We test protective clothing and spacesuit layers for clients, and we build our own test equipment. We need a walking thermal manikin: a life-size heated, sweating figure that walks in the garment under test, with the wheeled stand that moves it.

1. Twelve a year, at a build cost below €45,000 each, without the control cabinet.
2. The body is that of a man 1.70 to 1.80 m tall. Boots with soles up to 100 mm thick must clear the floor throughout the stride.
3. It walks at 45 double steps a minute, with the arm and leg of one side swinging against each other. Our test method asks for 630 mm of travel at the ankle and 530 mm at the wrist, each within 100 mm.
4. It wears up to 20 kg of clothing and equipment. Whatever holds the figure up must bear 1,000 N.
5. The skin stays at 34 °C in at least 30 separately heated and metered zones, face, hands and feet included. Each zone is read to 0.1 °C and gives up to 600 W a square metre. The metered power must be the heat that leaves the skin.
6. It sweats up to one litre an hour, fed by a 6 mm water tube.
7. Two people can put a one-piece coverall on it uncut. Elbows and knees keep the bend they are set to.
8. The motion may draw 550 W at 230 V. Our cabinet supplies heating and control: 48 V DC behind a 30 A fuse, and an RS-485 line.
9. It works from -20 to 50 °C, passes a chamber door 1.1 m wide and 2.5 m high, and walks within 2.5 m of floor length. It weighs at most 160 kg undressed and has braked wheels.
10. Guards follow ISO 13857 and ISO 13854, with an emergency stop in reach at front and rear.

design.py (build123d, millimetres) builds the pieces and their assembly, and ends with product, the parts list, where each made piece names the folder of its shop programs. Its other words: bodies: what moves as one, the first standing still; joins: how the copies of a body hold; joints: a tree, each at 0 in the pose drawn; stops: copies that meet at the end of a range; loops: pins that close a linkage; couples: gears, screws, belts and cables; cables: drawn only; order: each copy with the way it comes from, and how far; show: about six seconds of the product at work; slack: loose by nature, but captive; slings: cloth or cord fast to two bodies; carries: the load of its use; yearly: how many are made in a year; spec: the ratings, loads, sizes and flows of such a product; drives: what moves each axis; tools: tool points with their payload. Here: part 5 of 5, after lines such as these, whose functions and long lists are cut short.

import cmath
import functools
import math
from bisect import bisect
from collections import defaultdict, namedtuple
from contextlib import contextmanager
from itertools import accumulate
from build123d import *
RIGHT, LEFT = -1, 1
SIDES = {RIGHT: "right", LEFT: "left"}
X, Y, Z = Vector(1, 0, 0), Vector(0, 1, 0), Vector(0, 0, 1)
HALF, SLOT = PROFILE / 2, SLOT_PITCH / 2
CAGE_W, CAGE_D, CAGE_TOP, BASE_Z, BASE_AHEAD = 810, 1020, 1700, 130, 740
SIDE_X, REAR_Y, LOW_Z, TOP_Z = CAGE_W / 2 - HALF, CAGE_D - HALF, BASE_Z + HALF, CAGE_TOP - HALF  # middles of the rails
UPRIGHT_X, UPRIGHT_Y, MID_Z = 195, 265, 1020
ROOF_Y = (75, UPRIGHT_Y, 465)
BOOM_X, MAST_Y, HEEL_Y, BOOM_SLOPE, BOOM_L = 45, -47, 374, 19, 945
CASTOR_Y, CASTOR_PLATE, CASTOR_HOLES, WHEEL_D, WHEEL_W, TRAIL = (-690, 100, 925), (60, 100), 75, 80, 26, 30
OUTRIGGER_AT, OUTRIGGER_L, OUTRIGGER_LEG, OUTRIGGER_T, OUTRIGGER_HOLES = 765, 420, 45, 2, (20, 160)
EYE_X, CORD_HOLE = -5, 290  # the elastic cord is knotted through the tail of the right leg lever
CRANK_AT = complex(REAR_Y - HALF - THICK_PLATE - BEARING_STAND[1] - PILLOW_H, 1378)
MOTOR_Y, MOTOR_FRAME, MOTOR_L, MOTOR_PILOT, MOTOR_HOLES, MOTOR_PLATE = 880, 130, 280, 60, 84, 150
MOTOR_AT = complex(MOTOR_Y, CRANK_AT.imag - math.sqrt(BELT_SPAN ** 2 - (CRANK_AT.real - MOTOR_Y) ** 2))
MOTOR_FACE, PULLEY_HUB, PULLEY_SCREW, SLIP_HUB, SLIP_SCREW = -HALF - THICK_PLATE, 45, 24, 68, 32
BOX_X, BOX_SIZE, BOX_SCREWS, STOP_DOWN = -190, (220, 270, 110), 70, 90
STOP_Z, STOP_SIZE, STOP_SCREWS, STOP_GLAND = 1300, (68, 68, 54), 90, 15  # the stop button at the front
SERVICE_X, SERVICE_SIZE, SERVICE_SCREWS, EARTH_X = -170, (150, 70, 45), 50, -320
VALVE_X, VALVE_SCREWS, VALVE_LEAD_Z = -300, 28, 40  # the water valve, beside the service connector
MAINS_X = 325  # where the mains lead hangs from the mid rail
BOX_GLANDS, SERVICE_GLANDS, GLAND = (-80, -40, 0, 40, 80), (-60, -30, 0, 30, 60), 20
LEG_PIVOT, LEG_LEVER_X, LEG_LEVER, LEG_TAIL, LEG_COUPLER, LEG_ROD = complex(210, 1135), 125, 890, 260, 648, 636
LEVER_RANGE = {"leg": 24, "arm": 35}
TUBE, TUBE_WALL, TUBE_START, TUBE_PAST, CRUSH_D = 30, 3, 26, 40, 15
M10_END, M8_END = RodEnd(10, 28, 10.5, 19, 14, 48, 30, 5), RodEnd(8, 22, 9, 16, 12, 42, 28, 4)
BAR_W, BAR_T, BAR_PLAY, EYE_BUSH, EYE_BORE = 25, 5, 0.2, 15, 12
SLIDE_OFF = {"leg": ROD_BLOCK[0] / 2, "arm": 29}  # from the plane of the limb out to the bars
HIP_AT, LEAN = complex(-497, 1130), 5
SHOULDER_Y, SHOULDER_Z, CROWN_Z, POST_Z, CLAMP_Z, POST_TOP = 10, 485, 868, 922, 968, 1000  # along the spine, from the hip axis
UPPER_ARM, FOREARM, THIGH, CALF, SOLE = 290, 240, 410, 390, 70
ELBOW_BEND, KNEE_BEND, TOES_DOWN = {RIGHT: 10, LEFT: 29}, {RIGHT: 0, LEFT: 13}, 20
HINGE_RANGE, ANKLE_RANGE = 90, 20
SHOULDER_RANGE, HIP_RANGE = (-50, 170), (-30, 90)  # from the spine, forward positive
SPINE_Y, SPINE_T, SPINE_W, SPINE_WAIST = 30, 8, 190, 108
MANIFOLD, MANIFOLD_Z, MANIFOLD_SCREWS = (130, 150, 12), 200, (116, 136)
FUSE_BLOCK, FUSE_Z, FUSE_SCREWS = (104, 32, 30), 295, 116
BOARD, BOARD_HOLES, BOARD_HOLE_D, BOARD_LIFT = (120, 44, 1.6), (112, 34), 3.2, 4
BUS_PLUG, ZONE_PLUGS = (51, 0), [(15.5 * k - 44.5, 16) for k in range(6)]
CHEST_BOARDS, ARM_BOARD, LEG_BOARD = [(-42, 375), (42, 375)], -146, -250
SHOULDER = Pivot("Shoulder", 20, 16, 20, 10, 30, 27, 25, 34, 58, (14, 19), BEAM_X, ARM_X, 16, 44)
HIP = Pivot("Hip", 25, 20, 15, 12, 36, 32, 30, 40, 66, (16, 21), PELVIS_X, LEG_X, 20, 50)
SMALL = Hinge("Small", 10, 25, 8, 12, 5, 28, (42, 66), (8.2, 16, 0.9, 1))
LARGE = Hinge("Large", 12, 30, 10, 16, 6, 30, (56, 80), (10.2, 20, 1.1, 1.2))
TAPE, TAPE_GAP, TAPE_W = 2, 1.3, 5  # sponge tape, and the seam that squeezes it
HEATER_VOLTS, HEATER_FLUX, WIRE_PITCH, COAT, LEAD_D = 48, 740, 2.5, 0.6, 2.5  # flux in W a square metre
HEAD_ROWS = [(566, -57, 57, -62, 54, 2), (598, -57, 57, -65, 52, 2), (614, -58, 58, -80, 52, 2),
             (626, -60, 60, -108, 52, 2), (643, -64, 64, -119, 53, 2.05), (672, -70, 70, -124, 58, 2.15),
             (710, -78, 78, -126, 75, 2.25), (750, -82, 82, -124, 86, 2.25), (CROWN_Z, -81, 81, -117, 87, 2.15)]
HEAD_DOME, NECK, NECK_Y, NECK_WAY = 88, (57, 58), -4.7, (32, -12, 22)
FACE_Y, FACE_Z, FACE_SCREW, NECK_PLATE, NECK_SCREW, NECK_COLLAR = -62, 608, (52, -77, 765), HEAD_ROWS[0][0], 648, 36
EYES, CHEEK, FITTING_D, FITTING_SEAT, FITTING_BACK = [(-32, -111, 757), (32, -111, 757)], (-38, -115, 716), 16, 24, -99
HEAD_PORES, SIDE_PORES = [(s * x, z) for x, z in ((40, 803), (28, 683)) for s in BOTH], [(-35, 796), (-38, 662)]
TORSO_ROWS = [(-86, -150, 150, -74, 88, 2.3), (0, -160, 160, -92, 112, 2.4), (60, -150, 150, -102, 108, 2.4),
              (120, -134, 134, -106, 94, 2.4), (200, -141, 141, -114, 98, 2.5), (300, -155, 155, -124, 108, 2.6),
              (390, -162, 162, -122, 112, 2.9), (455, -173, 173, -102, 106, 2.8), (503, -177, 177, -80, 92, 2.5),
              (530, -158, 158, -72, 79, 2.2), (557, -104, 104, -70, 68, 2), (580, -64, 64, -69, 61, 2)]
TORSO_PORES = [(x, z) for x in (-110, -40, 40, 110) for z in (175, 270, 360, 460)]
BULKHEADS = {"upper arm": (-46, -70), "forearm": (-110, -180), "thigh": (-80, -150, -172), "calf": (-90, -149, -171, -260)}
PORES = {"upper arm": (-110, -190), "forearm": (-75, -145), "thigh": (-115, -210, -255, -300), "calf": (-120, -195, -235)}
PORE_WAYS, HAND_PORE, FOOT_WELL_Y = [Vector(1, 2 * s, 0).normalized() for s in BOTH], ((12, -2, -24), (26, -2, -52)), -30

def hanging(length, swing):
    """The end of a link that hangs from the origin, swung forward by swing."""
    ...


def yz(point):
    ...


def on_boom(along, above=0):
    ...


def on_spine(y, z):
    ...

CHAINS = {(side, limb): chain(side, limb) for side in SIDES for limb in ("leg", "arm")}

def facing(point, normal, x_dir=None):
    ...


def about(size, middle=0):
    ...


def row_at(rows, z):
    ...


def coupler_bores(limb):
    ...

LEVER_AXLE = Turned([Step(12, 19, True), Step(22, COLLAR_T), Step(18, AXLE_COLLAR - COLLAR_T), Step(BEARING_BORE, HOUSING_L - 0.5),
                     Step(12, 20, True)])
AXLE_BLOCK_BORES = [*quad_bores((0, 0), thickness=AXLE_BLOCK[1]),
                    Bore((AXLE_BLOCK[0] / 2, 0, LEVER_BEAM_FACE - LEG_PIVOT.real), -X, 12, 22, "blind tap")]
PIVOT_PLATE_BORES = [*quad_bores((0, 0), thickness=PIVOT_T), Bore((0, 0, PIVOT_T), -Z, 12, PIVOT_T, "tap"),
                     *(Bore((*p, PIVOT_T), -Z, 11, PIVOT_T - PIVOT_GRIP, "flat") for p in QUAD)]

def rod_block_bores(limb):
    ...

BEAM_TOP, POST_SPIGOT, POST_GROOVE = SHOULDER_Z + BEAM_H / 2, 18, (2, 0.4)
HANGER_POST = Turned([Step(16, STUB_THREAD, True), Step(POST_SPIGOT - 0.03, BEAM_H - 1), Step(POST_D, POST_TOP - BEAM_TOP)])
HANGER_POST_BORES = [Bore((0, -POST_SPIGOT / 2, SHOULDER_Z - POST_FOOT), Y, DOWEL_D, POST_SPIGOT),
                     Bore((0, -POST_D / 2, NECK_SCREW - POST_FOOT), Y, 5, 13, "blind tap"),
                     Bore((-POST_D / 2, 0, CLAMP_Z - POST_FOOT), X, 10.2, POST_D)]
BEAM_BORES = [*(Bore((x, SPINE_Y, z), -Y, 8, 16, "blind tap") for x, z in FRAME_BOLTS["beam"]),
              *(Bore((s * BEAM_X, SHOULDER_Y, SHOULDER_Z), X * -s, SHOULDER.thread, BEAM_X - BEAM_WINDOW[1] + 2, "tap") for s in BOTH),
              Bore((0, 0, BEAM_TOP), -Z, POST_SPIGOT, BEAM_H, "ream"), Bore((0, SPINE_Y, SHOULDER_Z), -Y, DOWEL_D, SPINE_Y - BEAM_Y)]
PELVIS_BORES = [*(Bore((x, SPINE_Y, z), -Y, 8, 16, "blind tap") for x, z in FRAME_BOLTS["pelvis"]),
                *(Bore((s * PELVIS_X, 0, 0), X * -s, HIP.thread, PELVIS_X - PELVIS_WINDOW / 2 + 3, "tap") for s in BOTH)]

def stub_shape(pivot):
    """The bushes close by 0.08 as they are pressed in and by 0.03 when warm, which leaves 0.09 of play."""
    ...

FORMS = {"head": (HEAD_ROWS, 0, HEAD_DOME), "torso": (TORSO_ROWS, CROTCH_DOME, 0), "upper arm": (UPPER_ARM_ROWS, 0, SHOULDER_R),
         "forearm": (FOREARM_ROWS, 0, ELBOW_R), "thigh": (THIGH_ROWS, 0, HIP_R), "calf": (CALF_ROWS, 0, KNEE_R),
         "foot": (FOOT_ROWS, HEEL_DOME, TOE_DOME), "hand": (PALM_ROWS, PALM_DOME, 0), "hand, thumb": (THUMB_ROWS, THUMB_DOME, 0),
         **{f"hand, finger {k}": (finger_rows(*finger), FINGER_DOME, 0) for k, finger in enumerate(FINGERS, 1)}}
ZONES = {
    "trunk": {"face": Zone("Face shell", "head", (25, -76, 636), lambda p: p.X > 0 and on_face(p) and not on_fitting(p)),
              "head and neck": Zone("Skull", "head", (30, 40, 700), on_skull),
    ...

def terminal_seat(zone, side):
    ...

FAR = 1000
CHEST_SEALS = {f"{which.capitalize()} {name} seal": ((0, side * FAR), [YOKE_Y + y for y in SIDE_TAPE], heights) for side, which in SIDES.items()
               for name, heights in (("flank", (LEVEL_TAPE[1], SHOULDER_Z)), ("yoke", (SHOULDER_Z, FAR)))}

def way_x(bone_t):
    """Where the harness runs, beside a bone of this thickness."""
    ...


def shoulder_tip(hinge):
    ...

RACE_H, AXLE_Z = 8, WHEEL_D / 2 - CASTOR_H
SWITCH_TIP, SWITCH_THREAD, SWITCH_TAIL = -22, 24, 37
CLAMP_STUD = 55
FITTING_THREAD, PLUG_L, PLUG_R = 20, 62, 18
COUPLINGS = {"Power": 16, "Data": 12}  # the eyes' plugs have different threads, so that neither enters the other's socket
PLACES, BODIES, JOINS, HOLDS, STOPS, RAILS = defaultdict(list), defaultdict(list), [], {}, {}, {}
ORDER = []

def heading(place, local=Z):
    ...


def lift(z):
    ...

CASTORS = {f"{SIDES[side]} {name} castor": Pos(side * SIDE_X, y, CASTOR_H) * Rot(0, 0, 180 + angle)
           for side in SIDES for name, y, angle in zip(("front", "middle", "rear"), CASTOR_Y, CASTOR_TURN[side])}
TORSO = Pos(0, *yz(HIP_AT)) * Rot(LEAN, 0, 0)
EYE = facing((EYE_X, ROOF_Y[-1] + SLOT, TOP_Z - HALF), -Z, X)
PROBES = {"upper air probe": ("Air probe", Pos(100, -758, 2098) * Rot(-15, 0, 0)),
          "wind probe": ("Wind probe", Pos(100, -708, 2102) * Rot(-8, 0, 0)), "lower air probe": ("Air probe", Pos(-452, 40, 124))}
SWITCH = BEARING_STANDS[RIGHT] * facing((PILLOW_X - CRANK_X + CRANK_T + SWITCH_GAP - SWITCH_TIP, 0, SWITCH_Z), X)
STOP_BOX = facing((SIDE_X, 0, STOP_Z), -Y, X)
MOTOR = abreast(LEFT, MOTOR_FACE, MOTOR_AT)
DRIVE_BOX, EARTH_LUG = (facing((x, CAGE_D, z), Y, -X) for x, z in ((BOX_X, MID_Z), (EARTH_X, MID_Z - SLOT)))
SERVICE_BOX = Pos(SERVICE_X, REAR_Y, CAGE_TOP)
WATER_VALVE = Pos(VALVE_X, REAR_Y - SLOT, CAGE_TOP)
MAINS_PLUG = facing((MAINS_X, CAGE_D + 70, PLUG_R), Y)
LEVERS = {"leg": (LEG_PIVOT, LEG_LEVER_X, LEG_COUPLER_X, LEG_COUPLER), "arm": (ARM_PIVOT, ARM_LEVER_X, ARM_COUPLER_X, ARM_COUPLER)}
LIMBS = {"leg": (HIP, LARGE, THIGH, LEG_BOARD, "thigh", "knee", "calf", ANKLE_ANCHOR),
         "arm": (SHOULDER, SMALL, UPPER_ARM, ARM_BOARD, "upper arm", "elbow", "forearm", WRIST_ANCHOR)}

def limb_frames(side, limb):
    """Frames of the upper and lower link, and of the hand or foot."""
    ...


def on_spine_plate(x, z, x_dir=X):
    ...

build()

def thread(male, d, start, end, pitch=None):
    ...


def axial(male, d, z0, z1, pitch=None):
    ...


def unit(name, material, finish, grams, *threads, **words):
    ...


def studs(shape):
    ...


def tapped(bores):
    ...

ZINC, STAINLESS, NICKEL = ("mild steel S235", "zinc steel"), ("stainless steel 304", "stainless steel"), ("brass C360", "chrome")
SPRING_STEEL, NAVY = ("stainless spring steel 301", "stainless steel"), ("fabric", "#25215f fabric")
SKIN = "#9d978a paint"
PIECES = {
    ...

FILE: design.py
    "Rod end ball M16": unit("rod end bearing M16 x 1.5 male, ISO 12240-4", "bearing steel 100Cr6", "chrome", 53),
    "Rod end M10": unit("rod end bearing M10 male, ISO 12240-4", *ZINC, 50,
                        thread(True, 10, (M10_END.head - 6, 0, 0), (M10_END.reach, 0, 0))),
    "Rod end ball M10": unit("rod end bearing M10 male, ISO 12240-4", "bearing steel 100Cr6", "chrome", 16),
    "Rod end M8": unit("rod end bearing M8 male, ISO 12240-4", *ZINC, 28,
                        thread(True, 8, (M8_END.head - 6, 0, 0), (M8_END.reach, 0, 0))),
    "Rod end ball M8": unit("rod end bearing M8 male, ISO 12240-4", "bearing steel 100Cr6", "chrome", 9),
    "Quick-release pin": unit("quick-release pin 8 x 22 with knob and groove", *STAINLESS, 18),
    "Pin clip": unit("wire clip with pull ring for 8 mm grooved pin", *SPRING_STEEL, 0.5),
    "Small stop pin": unit("spring pin ISO 8752 8 x 26", *SPRING_STEEL, 6),
    "Large stop pin": unit("spring pin ISO 8752 8 x 32", *SPRING_STEEL, 8),
    "Shoulder stop pin": {"bought": "ISO2338 6x16"},
    "Small fork pin": unit("spring pin ISO 8752 6 x 26", *SPRING_STEEL, 3.5),
    "Large fork pin": unit("spring pin ISO 8752 6 x 32", *SPRING_STEEL, 4.5),
    "Beam lock pin": unit("spring pin ISO 8752 6 x 50", *SPRING_STEEL, 7),
    "Small hinge pin": unit("shoulder screw ISO 7379 10 x 25, M8", *STAINLESS, 30,
                            axial(True, SMALL.thread, -SMALL.shank, shoulder_tip(SMALL))),
    "Small disc spring": unit("disc spring DIN 2093 A16, free height 1.25", *SPRING_STEEL, 1),
    "Large hinge pin": unit("shoulder screw ISO 7379 12 x 30, M10", *STAINLESS, 52,
                            axial(True, LARGE.thread, -LARGE.shank, shoulder_tip(LARGE))),
    "Large disc spring": unit("disc spring DIN 2093 A20, free height 1.55", *SPRING_STEEL, 2),
    "Inductive switch": unit("inductive proximity switch M12, 24 V, 4 mm, cadence encoder", *NICKEL, 30, axial(True, 12, SWITCH_TIP, SWITCH_THREAD, 1)),
    "Drive box": unit("enclosed inverter 230 V 0.4 kW IP65 with mains switch, fuse and safety relay", "steel DC01", "light grey paint", 3200,
                      thread(False, 22, (0, -STOP_DOWN, BOX_SIZE[2]), (0, -STOP_DOWN, BOX_SIZE[2] - 12), 1)),
    "Stop box": unit("yellow enclosure IP65 for one 22 mm button", "PC", "yellow plastic", 130,
                     axial(False, 22, STOP_SIZE[2], STOP_SIZE[2] - 12, 1)),
    "Emergency stop button": unit("latching emergency stop button 22 mm, 2 NC, 24 V", "PA6", "red plastic", 60, axial(True, 22, 0, -12, 1)),
    "Service connector": unit("junction box IP65 with sockets for 48 V 30 A and data", "aluminium A380", "light grey paint", 480),
    "Water valve": unit("solenoid valve for 6 mm water tube, closed without power, 48 V 5 W, IP65", *NICKEL, 250),
    "Earth lug": unit("earth ring terminal M6 with toothed washer", *NICKEL, 2),
    "Mains plug": unit("mains plug 230 V 10 A with earth", "PVC", "black plastic", 45),
    "Air probe": unit("air temperature sensor, thermistor probe", "stainless steel 304", "black paint", 15),
    "Wind probe": unit("air speed and humidity sensor, 24 V probe", *STAINLESS, 45),
    "Eye bolt": unit("eye bolt M6", *ZINC, 25, axial(True, 6, 0, -7)),
    "Clamp lever": unit("clamping lever with stud M10 x 55", "mild steel S235", "black paint", 150, axial(True, 10, 0, -CLAMP_STUD)),
    "Star knob": unit("star knob DIN 6336, 63 mm, M10 steel bush", "PA6-GF30", "black plastic", 70, axial(False, 10, 0, 22)),
    "Power socket": unit("circular panel socket M16, 2 poles, 60 V 30 A, IP67", *NICKEL, 25, axial(True, FITTING_D, -FITTING_THREAD, 0, 1),
                         axial(True, COUPLINGS["Power"], 3, 12, 1)),
    "Power plug": unit("circular cable plug M16, 2 poles, 60 V 30 A, IP67", *NICKEL, 45, axial(False, COUPLINGS["Power"], 4, 12, 1)),
    "Data socket": unit("circular panel socket M12 A-coded, 5 poles, IP67", *NICKEL, 22, axial(True, FITTING_D, -FITTING_THREAD, 0, 1),
                        axial(True, COUPLINGS["Data"], 3, 12, 1)),
    "Data plug": unit("circular cable plug M12 A-coded, 5 poles, IP67", *NICKEL, 45, axial(False, COUPLINGS["Data"], 4, 12, 1)),
    "Water coupling": unit("panel quick coupling for 6 mm water tube", *NICKEL, 35, axial(True, FITTING_D, -FITTING_THREAD, 0, 1)),
    "Fitting nut": unit("panel ring nut M16 x 1", *NICKEL, 5, axial(False, FITTING_D, 0, 4, 1)),
    "Valve manifold": unit("manifold of 36 latching dosing valves, 48 V, with power meter, RS-485", "acetal (POM)", "black plastic", 1500),
    "Fuse block": unit("sealed fuse block IP67, 32 A, 7 blade fuses 58 V, with return and data rails", "PA6", "grey plastic", 150),
    "Shoulder cable bush": unit("nylon cable bush for a 10 mm hole", "PA6", "black plastic", 0.3),
    "Hip cable bush": unit("nylon cable bush for a 12 mm hole", "PA6", "black plastic", 0.3),
    "Cable tie": unit("cable tie 4.8 x 250", "PA6", "white plastic", 1.5, flexible=True),
    **{name: unit(f"self-adhesive closed-cell EPDM sponge tape, {TAPE} thick, cut for the {name.lower()}", "foam", "#6f6b62 plastic", 1)
       for name in ("Face seal", "Neck seal", "Abdomen seal", "Lumbar seal", *CHEST_SEALS, "Shoulder stub seal", "Hip stub seal")},
    "Zone terminal": unit("six-pin feed-through solder terminal 5 mm, 60 V 2 A", "PA6", SKIN, 0.2),
    "Board spacer": unit("spacer 3.2 x 6 x 4", "PA6", "white plastic", 0.1),
    "Coverall bodice": unit("coverall under test, bodice", *NAVY, 300, prop=True),
    "Zip placket": unit("coverall under test, front zip with placket and pull", *NAVY, 12, prop=True),
    "Zip pull": unit("coverall under test, front zip with placket and pull", *NICKEL, 1, prop=True),
    "Right chest pocket": unit("coverall under test, right pocket welt", *NAVY, 4, prop=True),
    "Left chest pocket": unit("coverall under test, left pocket welt", *NAVY, 4, prop=True),
    "Right sleeve": unit("coverall under test, right sleeve", *NAVY, 70, prop=True),
    "Left sleeve": unit("coverall under test, left sleeve", *NAVY, 70, prop=True),
    "Right sleeve cuff": unit("coverall under test, right sleeve cuff", *NAVY, 18, prop=True),
    "Left sleeve cuff": unit("coverall under test, left sleeve cuff", *NAVY, 18, prop=True),
    "Right trouser top": unit("coverall under test, right trouser top", *NAVY, 90, prop=True),
    "Left trouser top": unit("coverall under test, left trouser top", *NAVY, 90, prop=True),
    "Right trouser leg": unit("coverall under test, right trouser leg", *NAVY, 100, prop=True),
    "Left trouser leg": unit("coverall under test, left trouser leg", *NAVY, 100, prop=True),
    "Right trouser cuff": unit("coverall under test, right trouser cuff", *NAVY, 38, prop=True),
    "Left trouser cuff": unit("coverall under test, left trouser cuff", *NAVY, 38, prop=True),
    "Waist belt": unit("coverall under test, webbing waist band", *NAVY, 90, prop=True),
    "Buckle": unit("coverall under test, clip buckle", "brass C260", "brass", 90, prop=True),
}


# ================================================================ cables and tubes
def way_on(frame, *points, body="stand"):
    return [(body, (frame * Pos(p)).position) for p in points]


def strand(d, finish, through):
    return {"d": d, "finish": finish, "through": [[body, [round(v, 2) for v in p], [round(v, 3) for v in along]] for body, p, along in through]}


def cable(d, finish, corners_on, bend=0, fall=()):
    """Runs straight from corner to corner, and round each corner in an arc of 3.3 diameters, or of bend where it hangs free.

    A free fall, as (body, point, heading), follows the last corner.
    """
    spots = [p for _, p in corners_on]
    legs = [b - a for a, b in zip(spots, spots[1:])]
    wish = [0, *(max(bend, 3.3 * d) * math.tan(math.radians(a.get_angle(b)) / 2) for a, b in zip(legs, legs[1:])), 0]
    through = []
    for k, leg in enumerate(legs):
        along, share = leg.normalized(), min(1, leg.length / max(wish[k] + wish[k + 1], 1))
        ends = [(corners_on[k][0], spots[k] + along * wish[k] * share), (corners_on[k + 1][0], spots[k + 1] - along * wish[k + 1] * share)]
        if (ends[1][1] - ends[0][1]).length < 1 and len(legs) > 1:
            ends = [ends[k == len(legs) - 1]]
        through += [(body, p, along) for body, p in ends]
    return strand(d, finish, [*through[:-1 if fall else None], *fall])


def from_gland(box, size, x, drop):
    start = -size[1] - HALF - 5 - GLAND
    return way_on(box, (x, start, size[2] / 2), (x, start - drop, size[2] / 2))


BLACK_LEAD, GREY_LEAD, ORANGE_LEAD, WHITE_LEAD, WATER_TUBE = "black rubber", "grey plastic", "#d0703c plastic", "white plastic", "#7fb4e0 plastic"
WORLD = Pos()


def stand_cables():
    switch, mains, _, motor, earth = (from_gland(DRIVE_BOX, BOX_SIZE, x, 90) for x in BOX_GLANDS)
    low, back, tail = mains[1][1].Z, CAGE_D + 12, (SWITCH * lift(SWITCH_TAIL)).position
    terminal_box = (MOTOR * Pos(0, -MOTOR_FRAME / 2 - 30, -160)).position
    beside, flank, under, over = -HALF - 15, CAGE_W / 2 + 6, MID_Z - 17, tail.Z + 100
    to_plug = [(beside - 20, back, low), (beside - 20, back, MID_Z), (MAINS_X, back, MID_Z), (MAINS_X, back, PLUG_R), MAINS_PLUG.position]
    to_stop = [(beside - 10, back, low - 20), (beside - 10, back, under), (flank, back, under), (flank, REAR_Y - SLOT, under),
               (flank, REAR_Y - SLOT, TOP_Z), (flank, HALF, TOP_Z), (flank, 0, STOP_Z + 180)]
    gland = way_on(STOP_BOX, *((*p, STOP_SIZE[2] / 2) for p in ((STOP_GLAND, 105), (STOP_GLAND, 20), (7, 8.5))))
    return [cable(8, BLACK_LEAD, mains + way_on(WORLD, *to_plug), 45),
            cable(9, GREY_LEAD, motor + way_on(WORLD, (terminal_box.X, terminal_box.Y, low), terminal_box), 55),
            cable(4, BLACK_LEAD, switch + way_on(WORLD, (beside, back, low), (beside, back, over), (beside, REAR_Y - HALF, over),
                                                 (-HALF, tail.Y, over), (-HALF, tail.Y, tail.Z), tail)),
            cable(6, GREY_LEAD, from_gland(DRIVE_BOX, BOX_SIZE, BOX_GLANDS[2], 110) + way_on(WORLD, *to_stop) + gland),
            cable(3, "#9cb52c plastic", earth + way_on(WORLD, (EARTH_X, back, low)) + way_on(EARTH_LUG, (0, -60, 2), (0, -6, 2)), 25)]


def over_the_roof(lane, x):
    """From a gland of the service connector across the roof of the cage, and forward at x."""
    start = from_gland(SERVICE_BOX, SERVICE_SIZE, SERVICE_GLANDS[-1 - lane], 70)
    return start + way_on(WORLD, (x, ROOF_Y[-1] + 200, CAGE_TOP + 18))


def along_boom(x, above, *places):
    return way_on(WORLD, *((x, *yz(on_boom(at, above))) for at in places))


# Corners of the loops that hang beside the head, and of the loose thermocouple wires on the right of the cage.
FACE_LOOPS = [[(290, 20, 1716), (270, -330, 1660), (200, -510, 1715), (135, -670, 1800), (66, -775, 1860), (-32, -775, 1865)],
              [(270, 20, 1716), (255, -330, 1668), (185, -510, 1720), (118, -650, 1800), (76, -700, 1815), (42, -760, 1830), (32, -760, 1867)]]
LOOSE_WIRES = [(ORANGE_LEAD, [(372, 1640), (378, 1400), (296, 1050), (312, 850), (457, 630), (533, 440)]),
               (ORANGE_LEAD, [(340, 1640), (350, 1380), (320, 1100), (270, 900), (170, 790), (289, 480)]),
               (WHITE_LEAD, [(120, 1640), (134, 1530), (310, 1390), (175, 1160), (290, 870), (153, 805)]),
               (WHITE_LEAD, [(200, 1640), (240, 1450), (330, 1250), (250, 1050), (380, 960)])]


def to_probe(name, drop):
    return way_on(PROBES[name][1], (0, 0, drop)) + way_on(PROBES[name][1], (0, 0, 0), body=name)


def service_cables():
    flank = -CAGE_W / 2 - 8
    mast_top = along_boom(-BOOM_X, HALF + 8, 0, 570) + along_boom(-BOOM_X - HALF - 12, HALF + 8, 590)
    cables = [cable(d, BLACK_LEAD, over_the_roof(k, FACE_LOOPS[k][0][0]) + way_on(WORLD, *FACE_LOOPS[k])
                    + way_on(TORSO, Vector(EYES[k]) - Y * PLUG_L), 45) for k, d in enumerate((9, 6))]
    for k, probe in enumerate(("upper air probe", "wind probe")):
        way = over_the_roof(2, 100 + 8 * k) + along_boom(BOOM_X + HALF + 22 + 8 * k, 20, 80, OUTRIGGER_AT + 300) + to_probe(probe, 60 - 15 * k)
        cables.append(cable(2.5, BLACK_LEAD, way, 25))
    cables.append(cable(5, WHITE_LEAD, over_the_roof(3, -BOOM_X) + mast_top, 25))
    for k, (finish, fall) in enumerate(LOOSE_WIRES):
        way = way_on(WORLD, (-92, -180, 1945 - 6 * k), (-250, -50, 1800 - 12 * k), (-375, 10, CAGE_TOP + 8), (flank, 90 + 10 * k, CAGE_TOP + 6))
        drops = [("stand", (flank, *p), (0, 0, -1)) for p in fall[1:]]
        cables.append(cable(1.8, finish, mast_top[-1:] + way + way_on(WORLD, (flank, *fall[0]), (flank, *fall[1])), 25, drops))
    fall = way_on(WORLD, (-345, 90, CAGE_TOP + 8), (flank - 6, 70, CAGE_TOP + 8),
                  (flank - 4, 60, 1630), (flank, 115, 1410), (flank, 105, 1050), (flank, 133, 800), (flank, 110, 420))
    to_valve = way_on(WATER_VALVE, (0, -132, VALVE_LEAD_Z), (0, -12, VALVE_LEAD_Z))
    cables.append(cable(3, BLACK_LEAD, from_gland(SERVICE_BOX, SERVICE_SIZE, SERVICE_GLANDS[0], 25) + to_valve))
    return [*cables, cable(4.5, GREY_LEAD, over_the_roof(4, -330) + fall + to_probe("lower air probe", 100), 20)]


BOARD_TOP, PLUG_H = BOARD_LIFT + BOARD[2], 10
FUSE_Y, PORT_X, PORT_Y = SPINE_Y - FUSE_BLOCK[2], MANIFOLD_SCREWS[0] / 2, SPINE_Y - MANIFOLD[2]
FEED_D, BUS_D = 4, 5.5  # one core of 4 mm2; two cores of 0.75 mm2 with a data pair of 0.34 mm2


def from_fuse(x, y):
    return way_on(TORSO, (x, FUSE_Y, FUSE_Z), (x, y, FUSE_Z))


def from_port(side, z, y):
    return way_on(TORSO, (side * PORT_X, PORT_Y, MANIFOLD_Z + z), (side * PORT_X, y, MANIFOLD_Z + z))


def up_the_neck(seat, shift, y):
    x, way_y = math.copysign(NECK_WAY[0] + shift, seat[0]), NECK_WAY[1] - shift
    return way_on(TORSO, (x, y, BEAM_TOP + 8), (x, way_y, NECK_PLATE - 16), (x, way_y, seat[2]), (seat[0], FACE_Y, seat[2]),
                  Vector(seat) + Y * FITTING_THREAD)


def to_terminal(zone, frame, side, body="stand"):
    x, y, z = zone.inlet
    return way_on(frame, (side * x, y, z), terminal_seat(zone, side).position, body=body)


# A capillary runs from each valve to the pores of its zone. Like the leads, it is threaded in from outside before the bone
# goes in, and bonded there. One pore of each trunk shell and link is drawn with its capillary, and a limb's bundle as one tube
CAPILLARY_D = 1.8


def pore_mouth(rows, start, way):
    """Where a level line from start comes out through a skin."""
    _, x0, x1, y0, y1, n = row_at(rows, start[2])
    p = Vector(start)
    while abs((2 * p.X - x0 - x1) / (x1 - x0)) ** n + abs((2 * p.Y - y0 - y1) / (y1 - y0)) ** n < 1:
        p += way
    return p - way


def trunk_capillaries():
    x, z = HEAD_PORES[-1]
    ways = [[(PORT_X, PORT_Y, MANIFOLD_Z), (PORT_X, -46, MANIFOLD_Z), (x, -46, BEAM_TOP + 8), (x, -18, NECK_PLATE - 16), (x, -18, z),
             pore_mouth(HEAD_ROWS, (x, -18, z), -Y)]]
    for x, z in TORSO_PORES:
        if abs(z - MANIFOLD_Z) < MANIFOLD[1] / 2 and x > 0:
            behind = x > MANIFOLD[0] / 2
            start = [(MANIFOLD[0] / 2, PORT_Y + 6, z), (x, PORT_Y + 6, z)] if behind else [(x, PORT_Y - 32 * (z < MANIFOLD_Z), z)]
            ways.append([*start, pore_mouth(TORSO_ROWS, start[-1], Y if behind else -Y)])
    return [cable(CAPILLARY_D, WATER_TUBE, way_on(TORSO, *way)) for way in ways]


# Corners of the trunk's leads, between plug and inlet.
TRUNK_LEADS = {"face": [(45, -30, 450), (38, -28, 520), (37, -5, 550), (37, -5, 610)],
               "head and neck": [(49, -26, 450), (42, -26, 520), (40, -8, 550), (40, -8, 660)], "chest": [], "back": [(120, 2, 375)],
               "abdomen": [(106, -4, 340), (110, -8, 230)], "loins and seat": [(110, 6, 325), (112, 8, 250)]}


def trunk_cables():
    cables = [cable(FEED_D, "red plastic", from_fuse(-5, -32) + up_the_neck(EYES[0], -5, -32)),
              cable(FEED_D, BLACK_LEAD, from_fuse(-15, -32) + up_the_neck(EYES[0], -2, -36)),
              cable(5, GREY_LEAD, from_fuse(5, -32) + up_the_neck(EYES[1], -3, -32)),
              cable(6, WATER_TUBE, from_port(RIGHT, 50, -55) + up_the_neck(CHEEK, 3, -42)),
              cable(BUS_D, GREY_LEAD, from_fuse(15, -52) + from_port(LEFT, 50, -52)[::-1])]
    for side, (x, z) in zip(SIDES, CHEST_BOARDS):
        board = on_spine_plate(x, z, -Z)
        cables.append(cable(BUS_D, GREY_LEAD, from_fuse(side * 35, -22) + way_on(board, (*BUS_PLUG, SPINE_Y + 22), (*BUS_PLUG, BOARD_TOP))))
        for plug, (name, zone) in zip(ZONE_PLUGS, ZONES["trunk"].items()):
            way = way_on(TORSO, *((side * u, v, w) for u, v, w in TRUNK_LEADS[name])) + to_terminal(zone, TORSO, side)
            cables.append(cable(LEAD_D, ORANGE_LEAD, way_on(board, (*plug, BOARD_TOP), (*plug, 28)) + way))
    return cables + trunk_capillaries()

def limb_cables(side, limb):
    """The bus and a water tube run through the hollow stub; the leads of the lower zones go on past the hinges."""
    pivot, hinge, length, board, upper_name, _, lower_name, _ = LIMBS[limb]
    frames, names = limb_frames(side, limb), [f"{SIDES[side]} {name}" for name in (upper_name, lower_name, "foot" if limb == "leg" else lower_name)]
    on_link = lambda k, *points: way_on(frames[k], *((side * x, y, z) for x, y, z in points), body=names[k])
    in_trunk = lambda *points: way_on(TORSO, *((side * x, y, z) for x, y, z in points))
    top, way, thin_way = pivot.bone_t / 2 + BOARD_TOP, way_x(pivot.bone_t), way_x(hinge.tongue)
    first, last = (BULKHEADS[upper_name][k] for k in (0, -1))
    fold = 1 if limb == "leg" else -1

    def to_limb(off):
        inlet = in_trunk((3, off - 45, 40), (3, off - 45, off), (3, 0, off), (pivot.seat, 0, off)) if limb == "leg" else \
            in_trunk((55, 2 * off - 45, 445), (105, 2 * off - 45, SHOULDER_Z + off), (105, SHOULDER_Y, SHOULDER_Z + off),
                     (pivot.seat, SHOULDER_Y, SHOULDER_Z + off))
        return inlet + on_link(0, (0, off, 0), (way + 19, off, 0), (way + 3, off, first + 4), (way + 3, off, last - 6))

    def past_hinge(off, depth=-FAR):
        """Through the crook of the elbow or knee, and the bulkheads above depth. A loop in the forearm pays out as the elbow straightens."""
        crook_y, walls = fold * (pivot.bone_w / 2 + 5), [z for z in BULKHEADS[lower_name] if z > depth]
        past = on_link(0, (top + 6, crook_y + fold * off, board - 56), (off, crook_y + 2 * fold, 62 - length), (off, crook_y, 36 - length))
        loop = [(thin_way + 10 + off, 20, -68)] if limb == "arm" else []
        return past + on_link(1, (off, fold * 27, -34), (thin_way + off, fold * 25, -58), *loop, (thin_way + 1, off, walls[0] + 10),
                              (thin_way + 1, off, walls[-1] - 10))

    def to_end(off):
        if limb == "arm":
            return past_hinge(off) + on_link(2, (thin_way, off, 0))
        return past_hinge(off) + on_link(1, (12 + off, -25, -292), (off, -28, -315), (off, -28, -350)) + on_link(2, (off, FOOT_WELL_Y, 12))

    bus = from_fuse(side * (25 if limb == "leg" else 45), -40) + to_limb(1.6) + on_link(0, (top + 3, 0, board + BUS_PLUG[0]))
    water = from_port(side, -40 if limb == "leg" else 25, -66) + to_limb(-2.8) + on_link(0, (top + 12, -2, board + 40)) + to_end(-1.5)
    water += on_link(2, *(HAND_PORE if limb == "arm" else [(-2, FOOT_WELL_Y, 1 - SOLE)]))
    cables = [cable(BUS_D, GREY_LEAD, bus), cable(3, WATER_TUBE, water)]
    for (along, across), zone, off in zip(ZONE_PLUGS, ZONES[limb].values(), (1.5, 4.2, -4.4, 0, 0, 0)):
        lead = on_link(0, *((top + up, -side * across, board + along) for up in (0, PLUG_H)))
        if zone.link:
            lead += to_end(off) if zone.link == 2 else past_hinge(off, zone.inlet[2])
        elif zone.inlet[2] > last:
            lead += on_link(0, (top + 3, -14, last - 20), (way - 2, -2, last - 8), (way - 2, -2, BULKHEADS[upper_name][-2] + 10))
        elif "hatch" not in zone.shell:
            lead += on_link(0, (top + PLUG_H, pivot.bone_w / 2 + 4, zone.inlet[2]))
        cables.append(cable(LEAD_D, ORANGE_LEAD, lead + to_terminal(zone, frames[zone.link], side, names[zone.link])))
    upper_z, lower_z = PORES[upper_name][limb == "leg"], PORES[lower_name][1]
    for link, name, tap in ((0, upper_name, [(top + 12, -2, board + 40), (top + 9, 20, upper_z)]), (1, lower_name, [(thin_way + 1, -1.5, lower_z)])):
        x, y, z = pore_mouth(FORMS[name][0], (0, 0, tap[-1][2]), PORE_WAYS[1])
        cables.append(cable(CAPILLARY_D, WATER_TUBE, on_link(link, *tap, (0.75 * x, 0.75 * y, z), (x, y, z))))
    return cables


CORD_END = [(x - LEG_LEVER_X, *yz(LEG_PIVOT - hanging(CORD_HOLE + up, CHAINS[RIGHT, "leg"].lever)))
            for x, up in ((0, 20), (TUBE_WALL - TUBE / 2, 0))]
CORD_WAY = way_on(EYE, (-3, 0, 23)) + way_on(WORLD, *CORD_END, body="right leg lever")
CORD_HOOK = facing(CORD_WAY[0][1], CORD_WAY[1][1] - CORD_WAY[0][1], (CORD_WAY[1][1] - CORD_WAY[0][1]).cross(X))
ELASTIC_CORD = [cable(3, "black plastic", way_on(CORD_HOOK, (-9, 0, 26), (-9, 0, -5), (9, 0, -5), (9, 0, 26), (0, 0, 45), (0, 0, 55))),
                cable(9, "black plastic", way_on(CORD_HOOK, (0, 0, 55), (0, 0, 80))),
                cable(5, BLACK_LEAD, way_on(CORD_HOOK, (0, 0, 80)) + CORD_WAY[1:])]
for piece_name, planned in {"Lever axle": studs(LEVER_AXLE), "Axle block": tapped(AXLE_BLOCK_BORES), "Pivot plate": tapped(PIVOT_PLATE_BORES),
                            "Hanger post": studs(HANGER_POST) + tapped(HANGER_POST_BORES),
                            "Leg coupler": tapped(coupler_bores("leg")), "Arm coupler": tapped(coupler_bores("arm")),
                            "Leg rod block": tapped(rod_block_bores("leg")), "Arm rod block": tapped(rod_block_bores("arm")),
                            "Shoulder beam": tapped(BEAM_BORES), "Pelvis block": tapped(PELVIS_BORES),
                            "Shoulder stub": studs(stub_shape(SHOULDER)), "Hip stub": studs(stub_shape(HIP))}.items():
    PIECES[piece_name]["threads"] = planned


def hinge_joint(name, on, moves, x, point, span=None, drawn=0, **words):
    """A hinge along x; a hanging link swings forward as it turns positive."""
    limits = {"range": [round(end - drawn, 1) for end in span]} if span else {}
    return {"name": name, "type": "hinge", "on": on, "moves": moves, "at": [x, *yz(point)], "axis": [-1, 0, 0], **limits, **words}


def limb_joints(side, limb):
    pivot, _, _, _, upper, middle, lower, _ = LIMBS[limb]
    which, link, (lever_at, lever_x, coupler_x, _) = SIDES[side], CHAINS[side, limb], LEVERS[limb]
    lever, coupler_name, rod = (f"{which} {limb} {part}" for part in ("lever", "coupler", "rod"))
    upper, middle, lower, x = f"{which} {upper}", f"{which} {middle}", f"{which} {lower}", side * pivot.bone_x
    rod_x = x + side * (SLIDE_OFF[limb] + 1.5 * BAR_T)
    joints = [hinge_joint(lever, "stand", lever, side * lever_x, lever_at, (-LEVER_RANGE[limb], LEVER_RANGE[limb]), link.lever),
              hinge_joint(coupler_name, "crank", coupler_name, side * coupler_x, link.crank_pin),
              hinge_joint(rod, lever, rod, rod_x, link.rod_pin),
              hinge_joint(f"{which} {pivot.name.lower()}", "stand", upper, x, link.root, HIP_RANGE if limb == "leg" else SHOULDER_RANGE,
                          link.upper + LEAN),
              hinge_joint(middle, upper, lower, x, link.middle, (-HINGE_RANGE, 0) if limb == "leg" else (0, HINGE_RANGE),
                          link.lower - link.upper, holds_by=HOLDS[middle])]
    if limb == "leg":
        joints.append(hinge_joint(f"{which} ankle", lower, f"{which} foot", x, link.middle + hanging(CALF, link.lower),
                                  (-ANKLE_RANGE, ANKLE_RANGE), -TOES_DOWN, holds_by=HOLDS[f"{which} ankle"]))
    loops = [{"between": [coupler_name, lever], "at": [side * coupler_x, *yz(link.rocker_pin)], "axis": [1, 0, 0]},
             {"between": [rod, lower], "at": [x, *yz(link.anchor)], "axis": [1, 0, 0]}]
    return joints, loops


def castor_joints(name, place):
    return [{"name": f"{name} swivel", "type": "hinge", "on": "stand", "moves": name, "at": list(place.position), "axis": [0, 0, 1]},
            {"name": f"{name} wheel", "type": "hinge", "on": name, "moves": f"{name} wheel",
             "at": list((place * Pos(0, TRAIL, AXLE_Z)).position), "axis": list(heading(place, X))}]


LINKAGES = [limb_joints(*key) for key in CHAINS]

product = {
    "name": "Walking thermal manikin on its motion stand",
    "yearly": 12,
    "pieces": PIECES,
    "bodies": dict(BODIES),
    # Medium thread lock goes on the crank pins' end screws, the axles' roots, the stubs, their nuts and the post's,
    # the castor stems, the set screws, and the screws of the hubs and rod blocks. The seams between bonded shells are filled with their glue.
    "joins": JOINS,
    # Hips, knees, shoulders and elbows have their whole ranges with the push rods unpinned; all but the hips end on stop pins.
    # The levers have no stops, as the cranks fix their stroke; their ranges are those of use
    "joints": [hinge_joint("crank", "stand", "crank", 0, CRANK_AT), hinge_joint("motor", "stand", "motor shaft", MOTOR_FACE, MOTOR_AT),
               *(joint for joints, _ in LINKAGES for joint in joints),
               *(joint for castor in CASTORS.items() for joint in castor_joints(*castor)),
               *({"name": name, "type": "ball", "on": "stand", "moves": name, "at": list(place.position), "axis": list(heading(place)),
                  "slack": True} for name, (_, place) in PROBES.items())],
    "stops": [{"joint": f"{which} ankle", "at": end + TOES_DOWN, "between": STOPS[which]}
              for which in SIDES.values() for end in about(2 * ANKLE_RANGE)],
    "loops": [loop for _, loops in LINKAGES for loop in loops],
    "couples": [{"follows": "motor", "drive": "crank", "between": ["Motor pulley-1", "Crank pulley-1"], "belt": "Toothed belt-1"}],
    # 45 N m at 70 rpm through a 24 to 30 belt gives 54 N m; the slip hub lets go at 45. Walking in a 20 kg suit asks 14.
    "drives": [{"joint": "crank", "by": ["Gearmotor-1", "Gearmotor shaft-1"], "rated": 40, "peak": 45, "speed": 336}],
    # It has no tool: the payload is the clothing, taken as hanging on the shoulders
    "tools": [{"on": "Shoulder beam-1", "at": [0, *yz(on_spine(0, SHOULDER_Z))], "payload_kg": 20}],
    "slings": [[f"{which.capitalize()} {piece}-1", first.format(which), second.format(which)] for which in SIDES.values()
               for piece, first, second in (("sleeve", "{} upper arm", "{} forearm"), ("trouser top", "stand", "{} thigh"),
                                            ("trouser leg", "{} thigh", "{} calf"))],
    # 230 V, 3 A: mains plug -> drive box (switch, fuse, safety relay, inverter); its earth lead bonds the frame at the earth lug.
    # 3 x 230 V, 2 A (3 A peak): inverter -> gearmotor, by the 9 mm lead.
    # 24 V, 0.1 A: safety relay -> the stop buttons in the box's lid and on the left front post, in series on two channels, by the 6 mm
    #   lead. Either drops the relay, which cuts the inverter; the inverter brakes the motor.
    # 24 V, 0.1 A: inverter -> inductive switch on the right crank, by the 4 mm lead; it gives cadence and the parking place.
    # 48 V, 27 A: control cabinet (30 A fuse) -> service connector -> right eye -> fuse block, on 2 x 4 mm2. Each branch has its fuse
    #   there, and 0.75 mm2: leg boards (5.7 A at most) 10 A, chest boards (4.7 A) 7.5 A, arm boards (2.7 A) and valves (1 A) 4 A.
    #   RS-485 takes the same way through the left eye.
    #   The cabinet, which is left out, cuts the 48 V at a skin temperature of 50 C, or when a sensor or the line fails.
    # 48 V, 1.5 A at most: zone board -> a six-way plug and lead to each zone's terminal: two cores for its heater, four for its sense wire.
    # 5 V, 20 mA: made on each zone board, for its controller, its converter and its sense wires.
    # The air and wind probes and four loose thermocouples go straight to the service connector.
    # 48 V, 0.1 A: service connector, with a 1 A fuse for this lead inside it -> water valve, by the 3 mm lead. It closes whenever the 48 V fails.
    # Water, 1 litre an hour: water valve -> coupling in the cheek -> valve manifold -> pores. The feed tube outside the body is
    #   left out; the tubes inside and the elastic cord stand among the cables
    "cables": [*stand_cables(), *service_cables(), *trunk_cables(), *(lead for key in CHAINS for lead in limb_cables(*key)), *ELASTIC_CORD],
    "order": ORDER,
    "show": [{"move": {"crank": 1440}, "seconds": 5.3, "steady": True}],
    "carries": [{"on": ["Hanger post-1"], "newtons": 1000}],
    # The mass is a first estimate, 30 kg of manikin and 90 kg of stand, and too low: the pieces come to about 137 kg undressed,
    # without cables. Volts and watts are the stand's.
    "spec": {"grams": 120000, "volts": 230, "watts": 550, "celsius": [-20, 50]},
}
